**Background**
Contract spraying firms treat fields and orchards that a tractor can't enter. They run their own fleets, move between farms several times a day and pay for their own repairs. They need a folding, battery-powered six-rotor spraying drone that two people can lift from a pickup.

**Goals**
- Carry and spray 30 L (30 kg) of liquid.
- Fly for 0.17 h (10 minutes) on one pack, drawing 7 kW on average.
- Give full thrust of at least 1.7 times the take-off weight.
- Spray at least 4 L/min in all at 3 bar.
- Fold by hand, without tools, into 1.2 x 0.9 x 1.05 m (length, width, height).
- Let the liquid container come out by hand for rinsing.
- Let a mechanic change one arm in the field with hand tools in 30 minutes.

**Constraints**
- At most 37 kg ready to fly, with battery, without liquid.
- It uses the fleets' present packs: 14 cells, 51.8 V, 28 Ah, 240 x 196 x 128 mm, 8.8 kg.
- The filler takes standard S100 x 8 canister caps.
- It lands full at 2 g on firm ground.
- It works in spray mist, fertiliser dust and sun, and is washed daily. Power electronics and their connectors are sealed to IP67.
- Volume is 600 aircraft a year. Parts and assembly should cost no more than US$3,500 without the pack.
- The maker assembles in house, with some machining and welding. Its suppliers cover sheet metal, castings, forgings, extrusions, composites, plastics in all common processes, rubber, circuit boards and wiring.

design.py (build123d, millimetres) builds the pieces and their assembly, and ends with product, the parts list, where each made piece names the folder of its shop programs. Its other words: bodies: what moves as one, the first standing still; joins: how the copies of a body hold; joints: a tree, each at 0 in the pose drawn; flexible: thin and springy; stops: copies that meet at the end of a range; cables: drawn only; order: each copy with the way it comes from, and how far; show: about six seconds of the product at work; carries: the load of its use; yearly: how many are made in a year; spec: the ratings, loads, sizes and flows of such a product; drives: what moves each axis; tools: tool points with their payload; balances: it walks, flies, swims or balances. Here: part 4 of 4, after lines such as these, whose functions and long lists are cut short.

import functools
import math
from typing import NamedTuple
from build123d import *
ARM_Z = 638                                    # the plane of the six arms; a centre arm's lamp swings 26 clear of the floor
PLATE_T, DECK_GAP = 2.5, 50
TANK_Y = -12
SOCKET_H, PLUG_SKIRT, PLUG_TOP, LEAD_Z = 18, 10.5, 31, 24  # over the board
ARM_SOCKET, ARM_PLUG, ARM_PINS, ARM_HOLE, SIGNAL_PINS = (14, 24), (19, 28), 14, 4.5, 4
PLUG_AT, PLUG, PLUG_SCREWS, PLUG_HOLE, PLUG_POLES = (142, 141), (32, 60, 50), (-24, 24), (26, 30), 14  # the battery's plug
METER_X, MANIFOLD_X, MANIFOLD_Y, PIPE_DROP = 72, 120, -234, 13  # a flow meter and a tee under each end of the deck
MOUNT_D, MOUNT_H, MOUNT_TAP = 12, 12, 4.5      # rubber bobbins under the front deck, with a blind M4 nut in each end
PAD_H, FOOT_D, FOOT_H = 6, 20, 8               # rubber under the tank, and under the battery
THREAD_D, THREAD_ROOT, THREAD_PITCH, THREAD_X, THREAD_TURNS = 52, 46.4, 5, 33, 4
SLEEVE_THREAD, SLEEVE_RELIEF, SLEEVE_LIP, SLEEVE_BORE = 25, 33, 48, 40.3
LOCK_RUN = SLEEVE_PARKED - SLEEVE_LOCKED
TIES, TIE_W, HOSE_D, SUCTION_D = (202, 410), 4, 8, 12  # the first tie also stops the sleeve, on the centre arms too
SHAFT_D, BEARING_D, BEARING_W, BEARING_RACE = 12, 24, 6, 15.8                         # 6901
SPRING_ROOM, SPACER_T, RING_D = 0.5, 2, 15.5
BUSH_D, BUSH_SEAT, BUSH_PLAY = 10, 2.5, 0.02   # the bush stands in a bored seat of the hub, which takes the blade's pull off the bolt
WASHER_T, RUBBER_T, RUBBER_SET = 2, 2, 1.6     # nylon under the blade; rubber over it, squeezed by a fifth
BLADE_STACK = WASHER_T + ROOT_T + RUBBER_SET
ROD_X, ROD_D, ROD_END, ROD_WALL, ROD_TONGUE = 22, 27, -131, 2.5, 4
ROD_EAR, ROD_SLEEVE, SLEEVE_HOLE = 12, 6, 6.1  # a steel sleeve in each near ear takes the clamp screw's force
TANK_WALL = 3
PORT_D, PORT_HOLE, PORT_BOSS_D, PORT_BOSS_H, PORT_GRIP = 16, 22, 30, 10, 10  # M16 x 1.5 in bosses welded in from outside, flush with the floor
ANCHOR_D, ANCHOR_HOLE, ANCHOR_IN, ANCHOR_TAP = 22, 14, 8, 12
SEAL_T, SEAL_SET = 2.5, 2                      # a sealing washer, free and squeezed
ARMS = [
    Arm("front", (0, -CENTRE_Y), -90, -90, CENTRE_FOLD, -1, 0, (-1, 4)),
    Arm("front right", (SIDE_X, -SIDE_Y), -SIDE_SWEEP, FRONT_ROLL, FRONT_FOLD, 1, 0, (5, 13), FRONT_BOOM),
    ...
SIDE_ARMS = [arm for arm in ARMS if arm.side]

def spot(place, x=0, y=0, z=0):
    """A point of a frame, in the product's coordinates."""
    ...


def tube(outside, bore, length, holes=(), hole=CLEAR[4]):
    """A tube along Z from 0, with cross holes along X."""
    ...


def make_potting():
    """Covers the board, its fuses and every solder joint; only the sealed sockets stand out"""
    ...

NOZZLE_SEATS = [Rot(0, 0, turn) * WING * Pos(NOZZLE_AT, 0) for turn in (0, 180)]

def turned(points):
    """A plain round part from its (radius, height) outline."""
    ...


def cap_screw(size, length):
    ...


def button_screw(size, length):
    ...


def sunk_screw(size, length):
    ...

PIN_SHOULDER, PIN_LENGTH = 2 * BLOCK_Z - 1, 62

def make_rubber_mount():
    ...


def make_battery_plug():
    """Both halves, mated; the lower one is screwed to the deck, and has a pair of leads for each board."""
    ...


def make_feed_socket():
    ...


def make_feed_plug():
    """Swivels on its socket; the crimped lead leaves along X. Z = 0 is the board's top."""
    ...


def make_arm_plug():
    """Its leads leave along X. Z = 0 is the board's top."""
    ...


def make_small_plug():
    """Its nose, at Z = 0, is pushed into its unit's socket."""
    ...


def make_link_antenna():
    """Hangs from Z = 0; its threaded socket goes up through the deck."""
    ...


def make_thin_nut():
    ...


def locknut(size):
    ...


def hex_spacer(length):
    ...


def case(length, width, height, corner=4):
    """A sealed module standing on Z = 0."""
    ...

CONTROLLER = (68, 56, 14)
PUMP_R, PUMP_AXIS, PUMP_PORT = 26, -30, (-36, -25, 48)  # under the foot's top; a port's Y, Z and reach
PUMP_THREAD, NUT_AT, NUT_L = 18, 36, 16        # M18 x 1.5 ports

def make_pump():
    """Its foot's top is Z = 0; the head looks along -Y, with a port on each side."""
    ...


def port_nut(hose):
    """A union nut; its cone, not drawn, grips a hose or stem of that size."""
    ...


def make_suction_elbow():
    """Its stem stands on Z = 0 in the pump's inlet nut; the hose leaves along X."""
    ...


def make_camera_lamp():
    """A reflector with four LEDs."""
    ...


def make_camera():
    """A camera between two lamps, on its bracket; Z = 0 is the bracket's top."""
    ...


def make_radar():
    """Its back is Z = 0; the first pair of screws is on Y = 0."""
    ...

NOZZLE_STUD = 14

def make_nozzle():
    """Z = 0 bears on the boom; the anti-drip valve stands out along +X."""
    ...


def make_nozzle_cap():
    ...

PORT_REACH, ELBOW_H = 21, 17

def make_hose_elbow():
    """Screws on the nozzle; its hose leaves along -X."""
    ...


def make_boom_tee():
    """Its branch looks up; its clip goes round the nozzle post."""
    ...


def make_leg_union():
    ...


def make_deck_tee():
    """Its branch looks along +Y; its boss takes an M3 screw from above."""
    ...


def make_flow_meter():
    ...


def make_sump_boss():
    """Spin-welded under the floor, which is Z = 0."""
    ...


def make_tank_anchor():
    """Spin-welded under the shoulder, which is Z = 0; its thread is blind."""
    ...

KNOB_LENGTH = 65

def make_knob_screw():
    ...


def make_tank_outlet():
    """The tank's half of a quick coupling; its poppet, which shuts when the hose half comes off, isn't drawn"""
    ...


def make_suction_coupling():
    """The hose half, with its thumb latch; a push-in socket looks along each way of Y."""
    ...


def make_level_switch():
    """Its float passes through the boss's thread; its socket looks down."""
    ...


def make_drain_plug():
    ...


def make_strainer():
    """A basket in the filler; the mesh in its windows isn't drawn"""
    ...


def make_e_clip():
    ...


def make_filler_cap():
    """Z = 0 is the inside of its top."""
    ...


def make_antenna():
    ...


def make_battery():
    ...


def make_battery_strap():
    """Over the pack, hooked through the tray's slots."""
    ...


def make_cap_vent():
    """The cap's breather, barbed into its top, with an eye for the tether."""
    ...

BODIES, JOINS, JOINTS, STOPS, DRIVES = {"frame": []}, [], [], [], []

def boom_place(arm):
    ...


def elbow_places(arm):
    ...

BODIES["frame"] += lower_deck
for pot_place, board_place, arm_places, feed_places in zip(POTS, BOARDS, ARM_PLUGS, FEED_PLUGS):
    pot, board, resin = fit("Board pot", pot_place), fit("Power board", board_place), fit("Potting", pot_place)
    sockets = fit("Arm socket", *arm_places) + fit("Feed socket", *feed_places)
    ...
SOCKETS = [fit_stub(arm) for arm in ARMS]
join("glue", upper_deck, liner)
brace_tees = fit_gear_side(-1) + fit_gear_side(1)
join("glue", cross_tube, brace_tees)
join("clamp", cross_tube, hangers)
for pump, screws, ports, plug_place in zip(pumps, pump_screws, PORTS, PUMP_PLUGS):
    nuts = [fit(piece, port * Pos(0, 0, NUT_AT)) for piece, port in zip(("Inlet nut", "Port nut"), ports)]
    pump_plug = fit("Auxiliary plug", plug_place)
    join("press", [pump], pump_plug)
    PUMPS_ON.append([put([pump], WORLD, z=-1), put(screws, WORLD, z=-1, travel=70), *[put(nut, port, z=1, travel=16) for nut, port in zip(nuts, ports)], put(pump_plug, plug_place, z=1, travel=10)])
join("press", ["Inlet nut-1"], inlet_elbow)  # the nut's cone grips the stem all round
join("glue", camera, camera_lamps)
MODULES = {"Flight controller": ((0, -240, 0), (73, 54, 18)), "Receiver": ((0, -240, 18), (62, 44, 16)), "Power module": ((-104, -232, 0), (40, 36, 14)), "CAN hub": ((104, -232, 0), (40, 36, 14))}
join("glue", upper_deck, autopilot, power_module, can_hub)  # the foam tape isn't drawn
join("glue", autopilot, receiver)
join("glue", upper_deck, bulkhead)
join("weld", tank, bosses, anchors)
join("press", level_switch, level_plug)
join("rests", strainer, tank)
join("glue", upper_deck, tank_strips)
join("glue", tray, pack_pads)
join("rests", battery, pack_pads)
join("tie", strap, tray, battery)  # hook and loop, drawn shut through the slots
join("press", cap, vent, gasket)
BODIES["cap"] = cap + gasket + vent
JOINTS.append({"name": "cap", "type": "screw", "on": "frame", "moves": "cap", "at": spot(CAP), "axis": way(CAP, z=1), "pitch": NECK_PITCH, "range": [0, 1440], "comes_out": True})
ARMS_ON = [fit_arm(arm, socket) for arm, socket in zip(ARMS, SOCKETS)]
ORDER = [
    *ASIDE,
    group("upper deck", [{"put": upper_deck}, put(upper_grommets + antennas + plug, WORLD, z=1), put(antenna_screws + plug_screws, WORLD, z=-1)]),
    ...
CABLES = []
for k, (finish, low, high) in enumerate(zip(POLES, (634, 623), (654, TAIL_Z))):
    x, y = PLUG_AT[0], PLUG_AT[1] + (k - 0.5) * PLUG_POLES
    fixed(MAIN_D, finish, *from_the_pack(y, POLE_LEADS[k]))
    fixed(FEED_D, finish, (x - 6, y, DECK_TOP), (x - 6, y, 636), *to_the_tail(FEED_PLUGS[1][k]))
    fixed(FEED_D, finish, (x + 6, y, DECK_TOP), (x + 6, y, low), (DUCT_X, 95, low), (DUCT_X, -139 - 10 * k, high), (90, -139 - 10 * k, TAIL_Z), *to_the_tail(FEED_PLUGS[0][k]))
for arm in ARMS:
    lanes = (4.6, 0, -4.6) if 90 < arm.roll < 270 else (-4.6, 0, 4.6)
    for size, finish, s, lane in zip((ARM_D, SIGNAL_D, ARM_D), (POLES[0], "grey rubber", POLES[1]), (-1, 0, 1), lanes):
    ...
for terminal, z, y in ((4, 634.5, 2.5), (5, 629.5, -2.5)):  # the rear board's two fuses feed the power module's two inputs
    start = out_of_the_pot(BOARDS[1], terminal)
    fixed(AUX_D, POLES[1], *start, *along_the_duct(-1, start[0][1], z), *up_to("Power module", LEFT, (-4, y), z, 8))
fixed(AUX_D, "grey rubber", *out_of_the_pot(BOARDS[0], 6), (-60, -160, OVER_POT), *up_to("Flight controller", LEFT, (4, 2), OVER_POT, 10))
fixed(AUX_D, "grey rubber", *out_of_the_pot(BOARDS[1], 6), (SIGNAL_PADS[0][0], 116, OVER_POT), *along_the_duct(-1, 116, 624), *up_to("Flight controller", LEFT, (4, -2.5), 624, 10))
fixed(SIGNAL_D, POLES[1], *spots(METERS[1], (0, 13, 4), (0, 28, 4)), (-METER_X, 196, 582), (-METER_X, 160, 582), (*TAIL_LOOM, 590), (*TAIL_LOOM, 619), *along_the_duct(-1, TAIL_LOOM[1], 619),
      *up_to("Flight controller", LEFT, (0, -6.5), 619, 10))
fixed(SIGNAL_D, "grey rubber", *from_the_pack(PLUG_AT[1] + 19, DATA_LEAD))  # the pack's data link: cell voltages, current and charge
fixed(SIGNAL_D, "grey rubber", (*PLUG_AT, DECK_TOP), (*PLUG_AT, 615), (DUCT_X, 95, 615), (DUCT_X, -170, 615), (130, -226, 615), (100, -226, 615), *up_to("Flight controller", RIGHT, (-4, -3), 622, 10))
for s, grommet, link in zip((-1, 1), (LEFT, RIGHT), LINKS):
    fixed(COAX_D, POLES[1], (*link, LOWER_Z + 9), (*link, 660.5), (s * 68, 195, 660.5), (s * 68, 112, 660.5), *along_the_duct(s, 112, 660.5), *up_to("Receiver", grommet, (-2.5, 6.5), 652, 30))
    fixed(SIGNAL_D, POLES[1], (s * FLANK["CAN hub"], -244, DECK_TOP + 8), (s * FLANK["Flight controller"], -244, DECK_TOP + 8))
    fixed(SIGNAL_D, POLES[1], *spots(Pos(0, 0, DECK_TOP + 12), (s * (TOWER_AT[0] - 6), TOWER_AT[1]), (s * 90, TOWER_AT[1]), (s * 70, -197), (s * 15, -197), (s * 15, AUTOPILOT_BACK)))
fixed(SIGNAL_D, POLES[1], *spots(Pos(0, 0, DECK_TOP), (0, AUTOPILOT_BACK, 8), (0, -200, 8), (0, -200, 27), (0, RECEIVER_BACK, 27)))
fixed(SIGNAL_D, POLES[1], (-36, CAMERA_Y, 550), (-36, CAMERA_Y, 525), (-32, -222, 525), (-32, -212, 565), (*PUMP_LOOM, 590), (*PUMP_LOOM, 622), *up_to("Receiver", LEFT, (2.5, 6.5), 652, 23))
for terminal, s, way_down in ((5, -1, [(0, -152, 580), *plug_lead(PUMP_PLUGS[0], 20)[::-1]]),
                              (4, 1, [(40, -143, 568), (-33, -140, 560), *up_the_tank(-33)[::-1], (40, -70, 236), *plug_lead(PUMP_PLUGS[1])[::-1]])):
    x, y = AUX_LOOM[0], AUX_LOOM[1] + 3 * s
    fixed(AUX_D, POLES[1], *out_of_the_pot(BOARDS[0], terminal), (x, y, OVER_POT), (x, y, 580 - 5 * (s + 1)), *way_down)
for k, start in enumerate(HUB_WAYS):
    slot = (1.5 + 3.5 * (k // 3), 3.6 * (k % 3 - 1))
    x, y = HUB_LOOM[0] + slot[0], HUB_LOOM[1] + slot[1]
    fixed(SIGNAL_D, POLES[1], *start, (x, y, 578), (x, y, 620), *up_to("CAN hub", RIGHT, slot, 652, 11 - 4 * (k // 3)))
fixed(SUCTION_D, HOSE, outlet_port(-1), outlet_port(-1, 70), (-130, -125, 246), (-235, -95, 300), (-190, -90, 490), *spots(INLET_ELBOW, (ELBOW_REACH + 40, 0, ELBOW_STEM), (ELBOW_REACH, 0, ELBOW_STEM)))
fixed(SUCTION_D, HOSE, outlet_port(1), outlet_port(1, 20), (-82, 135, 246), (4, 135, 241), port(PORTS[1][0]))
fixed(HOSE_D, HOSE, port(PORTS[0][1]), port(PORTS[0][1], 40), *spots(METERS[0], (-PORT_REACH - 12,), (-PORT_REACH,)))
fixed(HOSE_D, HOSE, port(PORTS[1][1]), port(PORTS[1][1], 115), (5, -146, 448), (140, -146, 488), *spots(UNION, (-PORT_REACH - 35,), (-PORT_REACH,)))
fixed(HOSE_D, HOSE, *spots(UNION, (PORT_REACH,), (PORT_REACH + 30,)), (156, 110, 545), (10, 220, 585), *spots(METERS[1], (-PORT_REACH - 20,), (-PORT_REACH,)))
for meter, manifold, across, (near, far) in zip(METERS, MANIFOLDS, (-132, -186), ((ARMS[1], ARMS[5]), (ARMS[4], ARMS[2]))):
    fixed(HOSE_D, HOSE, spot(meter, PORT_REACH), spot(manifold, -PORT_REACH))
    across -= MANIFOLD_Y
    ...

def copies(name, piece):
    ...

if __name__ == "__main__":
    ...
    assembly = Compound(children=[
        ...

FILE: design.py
        *copies("Shaft spacer", tube(RING_D, SHAFT_D + 0.1, SPACER_T)),  # Shaft spacer
        *copies("Shaft clip", make_e_clip()),  # Shaft clip
        *copies("Motor controller", case(*CONTROLLER)),  # Motor controller
        *copies("Lamp board", turned([(0, 0), (19, 0), (19, 2), (7, 2), (7, 5), (0, 5)])),  # Lamp board
        *copies("Blade bush", tube(BUSH_D - BUSH_PLAY, 6.1, BUSH_SEAT + BLADE_STACK)),  # Blade bush
        *copies("Blade washer", tube(20, 10.5, WASHER_T)),  # Blade washer
        *copies("Post sleeve", tube(ROD_SLEEVE, 4.3, ROD_TONGUE)),  # Post sleeve
        *copies("Nozzle", make_nozzle()),  # Nozzle
        *copies("Nozzle cap", make_nozzle_cap()),  # Nozzle cap
        *copies("Hose elbow", make_hose_elbow()),  # Hose elbow
        *copies("Boom tee", make_boom_tee()),  # Boom tee
        *copies("Leg union", make_leg_union()),  # Leg union
        *copies("Deck tee", make_deck_tee()),  # Deck tee
        *copies("Flow meter", make_flow_meter()),  # Flow meter
        *copies("Potting", make_potting()),  # Potting
        *copies("Feed socket", make_feed_socket()),  # Feed socket
        *copies("Feed plug", make_feed_plug()),  # Feed plug
        *copies("Arm socket", case(*ARM_SOCKET, SOCKET_H)),  # Arm socket
        *copies("Arm plug", make_arm_plug()),  # Arm plug
        *copies("Auxiliary plug", make_small_plug()),  # Auxiliary plug
        *copies("Filler cap", make_filler_cap()),  # Filler cap
        *copies("Deck standoff", hex_spacer(DECK_GAP)),  # Deck standoff
        *copies("Rubber mount", make_rubber_mount()),  # Rubber mount
        *copies("Rubber pad", turned([(0, 0), (FOOT_D / 2, 0), (FOOT_D / 2, -FOOT_H), (0, -FOOT_H)])),  # Rubber pad
        *copies("RTK antenna", make_antenna()),  # RTK antenna
        *copies("Link antenna", make_link_antenna()),  # Link antenna
        *copies("Antenna nut", make_thin_nut()),  # Antenna nut
        *copies("Radar", make_radar()),  # Radar
        *copies("Pump", make_pump()),  # Pump
        *copies("Port nut", port_nut(HOSE_D)),  # Port nut
        *copies("Inlet nut", port_nut(SUCTION_D)),  # Inlet nut
        *copies("Suction elbow", make_suction_elbow()),  # Suction elbow
        *copies("Camera", make_camera()),  # Camera
        *copies("Camera lamp", make_camera_lamp()),  # Camera lamp
        *copies("Flight controller", case(*MODULES["Flight controller"][1])),  # Flight controller
        *copies("Receiver", case(*MODULES["Receiver"][1])),  # Receiver
        *copies("Power module", case(*MODULES["Power module"][1])),  # Power module
        *copies("CAN hub", case(*MODULES["CAN hub"][1])),  # CAN hub
        *copies("Battery plug", make_battery_plug()),  # Battery plug
        *copies("Battery", make_battery()),  # Battery
        *copies("Battery strap", make_battery_strap()),  # Battery strap
        *copies("Filler strainer", make_strainer()),  # Filler strainer
        *copies("Sump boss", make_sump_boss()),  # Sump boss
        *copies("Tank anchor", make_tank_anchor()),  # Tank anchor
        *copies("Tank screw", make_knob_screw()),  # Tank screw
        *copies("Tank outlet", make_tank_outlet()),  # Tank outlet
        *copies("Suction coupling", make_suction_coupling()),  # Suction coupling
        *copies("Level switch", make_level_switch()),  # Level switch
        *copies("Drain plug", make_drain_plug()),  # Drain plug
        *copies("Sealing washer", tube(26, PORT_D, SEAL_T)),  # Sealing washer
        *copies("Cap vent", make_cap_vent()),  # Cap vent
        *copies("Button screw M3x10", button_screw(3, 10)),  # Button screw M3x10
        *copies("Button screw M3x12", button_screw(3, 12)),  # Button screw M3x12
        *copies("Button screw M3x8", button_screw(3, 8)),  # Button screw M3x8
        *copies("Button screw M4x10", button_screw(4, 10)),  # Button screw M4x10
        *copies("Button screw M4x12", button_screw(4, 12)),  # Button screw M4x12
        *copies("Button screw M4x20", button_screw(4, 20)),  # Button screw M4x20
        *copies("Button screw M4x35", button_screw(4, 35)),  # Button screw M4x35
        *copies("Button screw M4x40", button_screw(4, 40)),  # Button screw M4x40
        *copies("Button screw M4x6", button_screw(4, 6)),  # Button screw M4x6
        *copies("Cap screw M3x10", cap_screw(3, 10)),  # Cap screw M3x10
        *copies("Cap screw M4x12", cap_screw(4, 12)),  # Cap screw M4x12
        *copies("Cap screw M4x14", cap_screw(4, 14)),  # Cap screw M4x14
        *copies("Cap screw M4x22", cap_screw(4, 22)),  # Cap screw M4x22
        *copies("Cap screw M4x55", cap_screw(4, 55)),  # Cap screw M4x55
        *copies("Cap screw M5x18", cap_screw(5, 18)),  # Cap screw M5x18
        *copies("Cap screw M5x65", cap_screw(5, 65)),  # Cap screw M5x65
        *copies("Cap screw M6x35", cap_screw(6, 35)),  # Cap screw M6x35
        *copies("Countersunk screw M3x10", sunk_screw(3, 10)),  # Countersunk screw M3x10
        *copies("Countersunk screw M3x5", sunk_screw(3, 5)),  # Countersunk screw M3x5
        *copies("Countersunk screw M3x8", sunk_screw(3, 8)),  # Countersunk screw M3x8
        *copies("Locknut M4", locknut(4)),  # Locknut M4
        *copies("Locknut M5", locknut(5)),  # Locknut M5
    ])


def thread(male, size, pitch, start, end):
    return {"male": male, "d": size, "pitch": pitch, "from": [0, 0, start], "to": [0, 0, end]}


def every(joint, value, arms=ARMS):
    return {f"{arm.name} {joint}": value(arm) for arm in arms}


product = {
    "name": "Six-rotor 30 L spraying drone",
    "yearly": 600,
    "pieces": {
        "Lower deck": {"folder": "lower_deck", "material": "aluminium 6061-T6", "finish": "black anodised"},
        "Upper deck": {"folder": "upper_deck", "material": "aluminium 6061-T6", "finish": "black anodised"},
        "Well liner": {"folder": "well_liner", "material": "ASA", "finish": "black plastic"},
        "Rail": {"folder": "rail", "material": "aluminium 6061-T6", "finish": "black anodised"},
        "Root clamp": {"folder": "root_clamp", "material": "aluminium 6061-T6", "finish": "aluminium"},
        "Root grommet": {"folder": "root_grommet", "material": "rubber EPDM", "finish": "black rubber"},
        "Canopy block": {"folder": "canopy_block", "material": "aluminium 6061-T6", "finish": "aluminium"},
        "Battery tray": {"folder": "battery_tray", "material": "aluminium 5052-H32", "finish": "black anodised"},
        "Power board": {"folder": "power_board", "material": "FR4", "finish": "green plastic"},
        "Board pot": {"folder": "board_pot", "material": "PC V0", "finish": "black plastic"},
        "Hinge socket": {"folder": "hinge_socket", "material": "aluminium A380", "finish": "black paint"},
        "Hinge saddle": {"folder": "hinge_saddle", "material": "aluminium A380", "finish": "black paint"},
        "Tube insert": {"folder": "tube_insert", "material": "aluminium 6061-T6", "finish": "black anodised"},
        "Lock sleeve": {"folder": "lock_sleeve", "material": "aluminium 6061-T6", "finish": "black anodised", "threads": [thread(False, THREAD_D, THREAD_PITCH, 0, SLEEVE_THREAD)]},
        "Pod housing": {"folder": "pod_housing", "material": "aluminium 6061-T6", "finish": "aluminium"},
        "Motor plate": {"folder": "motor_plate", "material": "aluminium 6061-T6", "finish": "aluminium"},
        "Stator post": {"folder": "stator_post", "material": "aluminium 6061-T6", "finish": "aluminium"},
        "Rotor shaft": {"folder": "rotor_shaft", "material": "stainless steel 303", "finish": "stainless steel"},
        "Rotor cap": {"folder": "rotor_cap", "material": "aluminium 6061-T6", "finish": "aluminium"},
        "Prop hub": {"folder": "prop_hub", "material": "aluminium 6061-T6", "finish": "black anodised"},
        "Hub strap": {"folder": "hub_strap", "material": "aluminium 6061-T6", "finish": "black anodised"},
        "Blade CCW": {"folder": "blade_ccw", "material": "PA6-GF30", "finish": "#262626 plastic"},
        "Blade CW": {"folder": "blade_cw", "material": "PA6-GF30", "finish": "#262626 plastic"},
        "Lamp lens": {"folder": "lamp_lens", "material": "PC", "finish": "clear"},
        "Nozzle post": {"folder": "nozzle_post", "material": "PA6-GF30", "finish": "black plastic"},
        "Boom": {"folder": "boom", "material": "aluminium 6061-T6", "finish": "black anodised"},
        "Leg socket": {"folder": "leg_socket", "material": "aluminium 6061-T6", "finish": "black anodised"},
        "Leg": {"folder": "leg", "material": "aluminium 6061-T6", "finish": "black anodised"},
        "Skid": {"folder": "skid", "material": "aluminium 6061-T6", "finish": "black anodised"},
        "Cross tube": {"folder": "cross_tube", "material": "aluminium 6061-T6", "finish": "black anodised"},
        "Skid foam": {"folder": "skid_foam", "material": "foam", "finish": "black rubber"},
        "Skid tee": {"folder": "skid_tee", "material": "PA6-GF30", "finish": "black plastic"},
        "Brace tee": {"folder": "brace_tee", "material": "aluminium 6061-T6", "finish": "black anodised"},
        "Hanger": {"folder": "hanger", "material": "aluminium 6061-T6", "finish": "black anodised"},
        "Tank": {"folder": "tank", "material": "HDPE", "finish": "#f0f0f2 plastic"},
        "Tank strip": {"folder": "tank_strip", "material": "rubber EPDM", "finish": "black rubber"},
        "Cap gasket": {"folder": "cap_gasket", "material": "rubber EPDM", "finish": "black rubber"},
        "Canopy": {"folder": "canopy", "material": "ASA", "finish": "#f2c500 plastic"},
        "Canopy bulkhead": {"folder": "canopy_bulkhead", "material": "foam", "finish": "black rubber"},
        "Side stub": {"bought": "carbon fibre tube 40 x 37, 184 long, cut and drilled to order for a lean of 17 degrees", "finish": "#1c1c1c plastic", "material": "carbon fibre", "grams": 52},
        "Rear side stub": {"bought": "carbon fibre tube 40 x 37, 184 long, cut and drilled to order for a lean of 21 degrees", "finish": "#1c1c1c plastic", "material": "carbon fibre", "grams": 52},
        "Centre stub": {"bought": "carbon fibre tube 40 x 37, 188 long, cut and drilled to order", "finish": "#1c1c1c plastic", "material": "carbon fibre", "grams": 53},
        "Side arm tube": {"bought": "carbon fibre tube 40 x 37, 635 long, cut and drilled to order for a lean of 17 degrees", "finish": "#1c1c1c plastic", "material": "carbon fibre", "grams": 178},
        "Rear side arm tube": {"bought": "carbon fibre tube 40 x 37, 635 long, cut and drilled to order for a lean of 21 degrees", "finish": "#1c1c1c plastic", "material": "carbon fibre", "grams": 178},
        "Centre arm tube": {"bought": "carbon fibre tube 40 x 37, 509 long, cut and drilled to order", "finish": "#1c1c1c plastic", "material": "carbon fibre", "grams": 143},
        "Roll pin": {"bought": "slotted spring pin ISO 8752, 3 x 8", "finish": "stainless steel", "material": "stainless steel 304", "grams": 0.3},
        "Sleeve O-ring": {"bought": "ORING 40x2"},
        "Hinge friction washer": {"bought": "moulded friction lining washer 6.2 x 18 x 1.5", "finish": "#3a342e plastic", "material": "bakelite", "grams": 0.6},
        "Hinge spring washer": {"bought": "conical spring washer DIN 6796, 5.3 x 11 x 1.2, 1.55 high when free", "finish": "stainless steel", "material": "stainless spring steel 301", "grams": 0.7},  # drawn pressed flat
        "Hinge pin": {"bought": "low-head shoulder screw 6 f9 x 52, M5", "finish": "stainless steel", "material": "stainless steel 304", "grams": 14, "threads": [thread(True, 5, 0.8, -PIN_SHOULDER, -PIN_LENGTH)]},
        "Blade friction washer": {"bought": "EPDM washer 10.4 x 24 x 2, 50 Shore A", "finish": "black rubber", "material": "rubber EPDM", "grams": 0.8},
        "Rail sleeve": {"bought": "spacer sleeve 5.3 x 8 x 48", "finish": "aluminium", "material": "aluminium", "grams": 3.6},
        "Cable grommet": {"bought": "open cable grommet, hole 22, bore 18, plate 2.5", "finish": "black rubber", "material": "rubber EPDM", "grams": 2},
        "Cable tie": {"bought": "cable tie with hose eye, 4 wide", "finish": "black plastic", "material": "PA6", "grams": 2},
        "Stator": {"bought": "frameless brushless outrunner motor, stator 100 x 20, 36 slots, 42 magnets, 100 rpm/V, 52 V, 55 A rated, 120 A peak", "finish": "copper", "material": "electrical steel M270-35A", "grams": 540},
        "Magnet ring": {"bought": "frameless brushless outrunner motor, stator 100 x 20, 36 slots, 42 magnets, 100 rpm/V, 52 V, 55 A rated, 120 A peak", "finish": "black paint", "material": "steel", "grams": 245},
        "Bearing outer ring": {"bought": "BEARING 6901"},  # sealed, 2RS
        "Bearing inner ring": {"bought": "BEARING 6901"},
        "Bearing spring washer": {"bought": "curved spring washer 12.2 x 15.4 x 0.4, 1.05 high when free", "finish": "stainless steel", "material": "stainless spring steel 301", "grams": 0.2, "flexible": True},
        "Bearing sleeve": {"bought": "ground bearing spacer 12.1 x 15.5 x 18", "finish": "aluminium", "material": "aluminium", "grams": 3.5},
        "Shaft spacer": {"bought": "shim ring 12 x 15.5 x 2", "finish": "stainless steel", "material": "stainless steel 304", "grams": 1.2},
        "Shaft clip": {"bought": "DIN6799 10"},
        "Motor controller": {"bought": "potted brushless speed controller 14S, 120 A, with 12 V lamp output", "finish": "black plastic", "material": "epoxy", "grams": 120},
        "Lamp board": {"bought": "LED navigation lamp module 12 V 2 W", "finish": "white plastic", "material": "aluminium", "grams": 8},
        "Blade bush": {"bought": "ground spacer bush 6.1 x 10 g6 x 22.1, hardened", "finish": "stainless steel", "material": "stainless steel 420", "grams": 8.3},
        "Blade washer": {"bought": "NYLON M10", "finish": "black plastic"},
        "Post sleeve": {"bought": "compression limiter 4.3 x 6 x 4", "finish": "stainless steel", "material": "stainless steel 304", "grams": 0.4},
        "Nozzle": {"bought": "spray nozzle body with anti-drip valve, M10 x 1", "finish": "black plastic", "material": "acetal (POM)", "grams": 22, "threads": [thread(True, 10, 1, NOZZLE_STUD, 0)]},
        "Nozzle cap": {"bought": "nozzle cap with flat fan tip 110-015, 0.48 L/min at 2 bar, 0.59 at 3", "finish": "#0c9a68 plastic", "material": "acetal (POM)", "grams": 6},
        "Hose elbow": {"bought": "push-in elbow 8 mm, female M10 x 1 in brass, with its seal", "finish": "black plastic", "material": "acetal (POM)", "grams": 8, "threads": [thread(False, 10, 1, 0, 11)]},
        "Boom tee": {"bought": "push-in tee 8 mm on a pipe clip", "finish": "black plastic", "material": "acetal (POM)", "grams": 14},
        "Leg union": {"bought": "push-in union 8 mm on a pipe clip", "finish": "black plastic", "material": "acetal (POM)", "grams": 11},
        "Deck tee": {"bought": "push-in tee 8 mm with mounting boss", "finish": "black plastic", "material": "acetal (POM)", "grams": 12, "threads": [thread(False, 3, 0.5, PIPE_DROP, PIPE_DROP - 8)]},
        "Flow meter": {"bought": "turbine flow meter 0.3 to 6 L/min, 5 V, push-in 8 mm", "finish": "black plastic", "material": "acetal (POM)", "grams": 25, "threads": [thread(False, 3, 0.5, PIPE_DROP, PIPE_DROP - 8)]},
        "Potting": {"bought": "clear two-part epoxy potting resin", "finish": "clear", "material": "epoxy", "grams": 85},
        "Feed socket": {"bought": "sealed single-pole pair 8 mm: board socket and latching right-angle plug for 16 mm2, keyed for its pole, IP67, 150 A, 300 A peak", "finish": "black plastic", "material": "PA6", "grams": 11},
        "Feed plug": {"bought": "sealed single-pole pair 8 mm: board socket and latching right-angle plug for 16 mm2, keyed for its pole, IP67, 150 A, 300 A peak", "finish": "#e06010 plastic", "material": "PA6", "grams": 16},
        "Arm socket": {"bought": "sealed pair, 2 power and 2 signal pins: upright board socket and latching right-angle crimp plug, keyed, IP67, 60 A, 120 A peak", "finish": "black plastic", "material": "PA6", "grams": 10},
        "Arm plug": {"bought": "sealed pair, 2 power and 2 signal pins: upright board socket and latching right-angle crimp plug, keyed, IP67, 60 A, 120 A peak", "finish": "#f0b020 plastic", "material": "PA6", "grams": 14},
        "Auxiliary plug": {"bought": "sealed keyed push-pull plug, 2 poles, IP67, 5 A", "finish": "black plastic", "material": "PA6", "grams": 3},
        "Filler cap": {"bought": "canister screw cap S100 x 8 with breather valve", "finish": "#0a66d0 plastic", "material": "PP", "grams": 55},
        "Deck standoff": {"bought": "hexagon standoff M3 x 50", "finish": "red paint", "material": "aluminium", "grams": 3, "threads": [thread(False, 3, 0.5, 0, DECK_GAP)]},
        "Rubber mount": {"bought": "vibration mount 12 x 12, female M4 at both ends, 4.5 deep", "finish": "black rubber", "material": "steel", "grams": 4, "threads": [thread(False, 4, 0.7, 0, MOUNT_TAP), thread(False, 4, 0.7, MOUNT_H, MOUNT_H - MOUNT_TAP)]},  # rubber between two steel nuts
        "Rubber pad": {"bought": "FOOT 20x8"},
        "RTK antenna": {"bought": "helical RTK antenna on its post, M3 brass insert", "finish": "black plastic", "material": "ABS", "grams": 30, "threads": [thread(False, 3, 0.5, 0, 8)]},
        "Link antenna": {"bought": "sealed 2.4 GHz dipole antenna with a brass bulkhead socket M6 x 0.75", "finish": "black plastic", "material": "ABS", "grams": 12, "threads": [thread(True, 6, 0.75, 9, 0)]},
        "Antenna nut": {"bought": "ISO4035 M6x0.75", "finish": "stainless steel"},
        "Radar": {"bought": "sealed 24 GHz radar, 12 V 2 W, CAN", "finish": "#303030 plastic", "material": "PC", "grams": 90},
        "Pump": {"bought": "sealed brushless diaphragm pump with driver, 52 V 60 W, 5 L/min", "finish": "black plastic", "material": "PP", "grams": 390,
                 "threads": [{"male": True, "d": PUMP_THREAD, "pitch": 1.5, "from": [s * PUMP_PORT[2], *PUMP_PORT[:2]], "to": [s * 30, *PUMP_PORT[:2]]} for s in (-1, 1)]},
        "Port nut": {"bought": "union nut M18 x 1.5 with cone for 8 mm hose", "finish": "black plastic", "material": "acetal (POM)", "grams": 5, "threads": [thread(False, PUMP_THREAD, 1.5, 0, NUT_L - 3)]},
        "Inlet nut": {"bought": "union nut M18 x 1.5 with cone for 12 mm hose", "finish": "black plastic", "material": "acetal (POM)", "grams": 5, "threads": [thread(False, PUMP_THREAD, 1.5, 0, NUT_L - 3)]},
        "Suction elbow": {"bought": "stem elbow 12 mm, push-in 12 mm", "finish": "black plastic", "material": "acetal (POM)", "grams": 11},
        "Camera": {"bought": "FPV camera bar with two LED lamps on its bracket, 12 V 9 W", "finish": "black plastic", "material": "ABS", "grams": 100},
        "Camera lamp": {"bought": "FPV camera bar with two LED lamps on its bracket, 12 V 9 W", "finish": "#f0e0a0 plastic", "material": "PC", "grams": 4},
        "Flight controller": {"bought": "spraying flight controller with inertial sensors, barometer and RTK receiver, 12 V 5 W", "finish": "black paint", "material": "aluminium", "grams": 90},
        "Receiver": {"bought": "radio and video link unit 2.4 GHz with camera port and two antenna sockets, 12 V 5 W", "finish": "black paint", "material": "aluminium", "grams": 70},
        "Power module": {"bought": "potted power module 60 V to 12 V, 5 A, two inputs joined by diodes, with battery voltage output", "finish": "black paint", "material": "aluminium", "grams": 40},
        "CAN hub": {"bought": "CAN signal hub 12 V", "finish": "black plastic", "material": "ABS", "grams": 30},
        "Battery plug": {"bought": "sealed panel-mount anti-spark battery plug pair with data pins, IP67, 300 A, 600 A peak, M3 brass inserts", "finish": "#f0b020 plastic", "material": "PA6", "grams": 140, "threads": [{"male": False, "d": 3, "pitch": 0.5, "from": [0, y, 0], "to": [0, y, 8]} for y in PLUG_SCREWS]},
        "Battery": {"bought": "lithium polymer pack 14S 51.8 V 28 Ah 20 C, 1450 Wh, with protection board, fuse, thermistor and CAN gauge", "finish": "#202020 plastic", "material": "ABS", "grams": 8800},
        "Battery strap": {"bought": "hook-and-loop battery strap 25 wide", "finish": "black plastic", "material": "fabric", "grams": 20},
        "Filler strainer": {"bought": "mesh filler basket 79 x 45", "finish": "white plastic", "material": "PP", "grams": 18},
        "Sump boss": {"bought": "HDPE spin-weld boss, female M16 x 1.5", "finish": "#f0f0f2 plastic", "material": "HDPE", "grams": 5, "threads": [thread(False, PORT_D, 1.5, -PORT_BOSS_H, TANK_WALL)]},
        "Tank anchor": {"bought": "HDPE spin-weld boss with a blind M6 stainless insert", "finish": "#f0f0f2 plastic", "material": "HDPE", "grams": 7, "threads": [thread(False, 6, 1, -PAD_H, ANCHOR_TAP - PAD_H)]},
        "Tank screw": {"bought": "star knob screw M6 x 65", "finish": "black plastic", "material": "stainless steel 304", "grams": 22, "threads": [thread(True, 6, 1, -KNOB_LENGTH, 0)]},
        "Tank outlet": {"bought": "quick coupling pair: self-closing valve M16 x 1.5, and latching hose half with two push-in 12 mm", "finish": "black plastic", "material": "PP", "grams": 12, "threads": [thread(True, PORT_D, 1.5, PORT_GRIP, -SEAL_SET)]},
        "Suction coupling": {"bought": "quick coupling pair: self-closing valve M16 x 1.5, and latching hose half with two push-in 12 mm", "finish": "black plastic", "material": "PP", "grams": 20},
        "Level switch": {"bought": "float level switch M16 x 1.5, fitted from outside, with a sealed socket", "finish": "white plastic", "material": "PP", "grams": 12, "threads": [thread(True, PORT_D, 1.5, PORT_GRIP, -SEAL_SET)]},

        "Drain plug": {"bought": "hexagon drain plug M16 x 1.5", "finish": "black plastic", "material": "PP", "grams": 5, "threads": [thread(True, PORT_D, 1.5, PORT_GRIP, -SEAL_SET)]},
        "Sealing washer": {"bought": "sealing washer 16 x 26 x 2.5", "finish": "black rubber", "material": "rubber EPDM", "grams": 1},
        "Cap vent": {"bought": "canister screw cap S100 x 8 with breather valve", "finish": "white plastic", "material": "PP", "grams": 4},
        "Button screw M3x10": {"bought": "ISO7380 M3x10", "finish": "stainless steel"},
        "Button screw M3x12": {"bought": "ISO7380 M3x12", "finish": "stainless steel"},
        "Button screw M3x8": {"bought": "ISO7380 M3x8", "finish": "stainless steel"},
        "Button screw M4x10": {"bought": "ISO7380 M4x10", "finish": "stainless steel"},
        "Button screw M4x12": {"bought": "ISO7380 M4x12", "finish": "stainless steel"},
        "Button screw M4x20": {"bought": "ISO7380 M4x20", "finish": "stainless steel"},
        "Button screw M4x35": {"bought": "ISO7380 M4x35", "finish": "stainless steel"},
        "Button screw M4x40": {"bought": "ISO7380 M4x40", "finish": "stainless steel"},
        "Button screw M4x6": {"bought": "ISO7380 M4x6", "finish": "stainless steel"},
        "Cap screw M3x10": {"bought": "ISO4762 M3x10", "finish": "stainless steel"},
        "Cap screw M4x12": {"bought": "ISO4762 M4x12", "finish": "stainless steel"},
        "Cap screw M4x14": {"bought": "ISO4762 M4x14", "finish": "stainless steel"},
        "Cap screw M4x22": {"bought": "ISO4762 M4x22", "finish": "stainless steel"},
        "Cap screw M4x55": {"bought": "ISO4762 M4x55", "finish": "stainless steel"},
        "Cap screw M5x18": {"bought": "ISO4762 M5x18", "finish": "stainless steel"},
        "Cap screw M5x65": {"bought": "ISO4762 M5x65", "finish": "stainless steel"},
        "Cap screw M6x35": {"bought": "ISO4762 M6x35", "finish": "stainless steel"},
        "Countersunk screw M3x10": {"bought": "ISO10642 M3x10", "finish": "stainless steel"},
        "Countersunk screw M3x5": {"bought": "ISO10642 M3x5", "finish": "stainless steel"},
        "Countersunk screw M3x8": {"bought": "ISO10642 M3x8", "finish": "stainless steel"},
        "Locknut M4": {"bought": "ISO10511 M4", "finish": "stainless steel"},
        "Locknut M5": {"bought": "ISO7040 M5", "finish": "stainless steel"},
    },
    "bodies": BODIES,
    "joins": JOINS,
    "joints": JOINTS,
    "stops": STOPS,
    "drives": DRIVES,
    "balances": True,  # it flies
    "tools": [{"on": "Tank-1", "at": [0, TANK_Y, ARM_Z], "payload_kg": 30}],
    "carries": [{"on": ["Tank-1"], "newtons": 300}],
    # Rails
    #   51.8 V: the 14-cell pack, fused inside; 170 A hovering full, 135 A over a flight, 480 A at full thrust; 35 mm2 leads (12 mm) to the anti-spark plug,
    #           and from it a pair of 16 mm2 leads (8.5 mm) to each board, for 85 A and 240 A
    #   51.8 V: two outlets on each board, each behind its own 3.15 A fuse that breaks 1,500 A, with a 4 mm two-core lead: the front board's for the two pumps, the rear board's for the power module's two inputs
    #   12 V:   the power module, 5 A, which runs on either input; a 3 mm lead, with the battery's voltage, to the flight controller, and on to receiver and hub, whose outputs limit their current
    #   12 V:   each motor controller's own lamp output, 0.2 A, by two 1.5 mm leads to its lamp
    #   5 V:    the flight controller and the hub, 1 A, for antennas, flow meters and level switch
    # Loads
    #   6 rotor motors, sensorless and without brakes: 104 N at 2,650 rpm, 4.4 N m and 46 A in the phases; 206 N at 3,750 rpm, 8.8 N m and 92 A; three 4.5 mm phases from the 120 A controller under each;
    #     to each controller, from one plug on the nearer board, two 4.5 mm leads, 28 A and 80 A at full thrust, which is the controller's limit on the battery side, and a 3 mm throttle lead, all inside the arm;
    #     the three throttles of each board come in one 4 mm lead from the flight controller
    #   2 pumps, 1.2 A each, with their own drivers: the fused lead from the front board, and a 3 mm signal lead from the hub
    #   camera: a 3 mm lead, supply and video, straight to the receiver; its lamps, 0.5 A: a 3 mm lead from the hub
    #   radar, level switch, front flow meter: a 3 mm lead each, supply and signal, from the hub
    #   rear flow meter, 2 RTK antennas and the pack's gauge: a 3 mm lead each to the flight controller
    #   2 link antennas: a 2.5 mm coaxial lead each from the receiver
    # Stop: no button; the radio disarms the motors, and the battery plug isolates everything
    # The clear ones are hoses: each pump feeds four nozzles, 3.8 to 4.7 L/min in all at 2 to 3 bar
    # The small sealed plugs at the ends of the avionics' leads aren't drawn
    "cables": CABLES,
    "order": ORDER,
    "show": [
        {"move": every("fold", lambda arm: -arm.fold, [arm for arm in ARMS if arm.at[1] < 0 or not arm.side]), "seconds": 1.2},
        {"move": every("fold", lambda arm: -arm.fold, [arm for arm in SIDE_ARMS if arm.at[1] > 0]), "seconds": 1.2},
        {"move": {**every("lock.slide", lambda arm: -LOCK_RUN), **every("lock.turn", lambda arm: -LOCK_RUN / THREAD_PITCH * 360),
                  **every("blade 1", lambda arm: 90 + arm.hub - arm.blades[0]), **every("blade 2", lambda arm: 90 - arm.hub + arm.blades[1])}, "seconds": 1.2},
        {"light": True, "move": every("rotor", lambda arm: 1800), "seconds": 2.8, "steady": True},
    ],
    "spec": {"grams": 33550, "volts": 51.8, "watts": 7000, "ip": 67, "run_hours": 0.17,
             "flows": [{"of": "water", "bar": 3, "in": spot(elbow_places(ARMS[2])[0], 2 - PORT_REACH, 0, ELBOW_H), "out": spot(boom_place(ARMS[2]) * NOZZLE_SEATS[0], z=-46), "bore": 0.8}]},
}
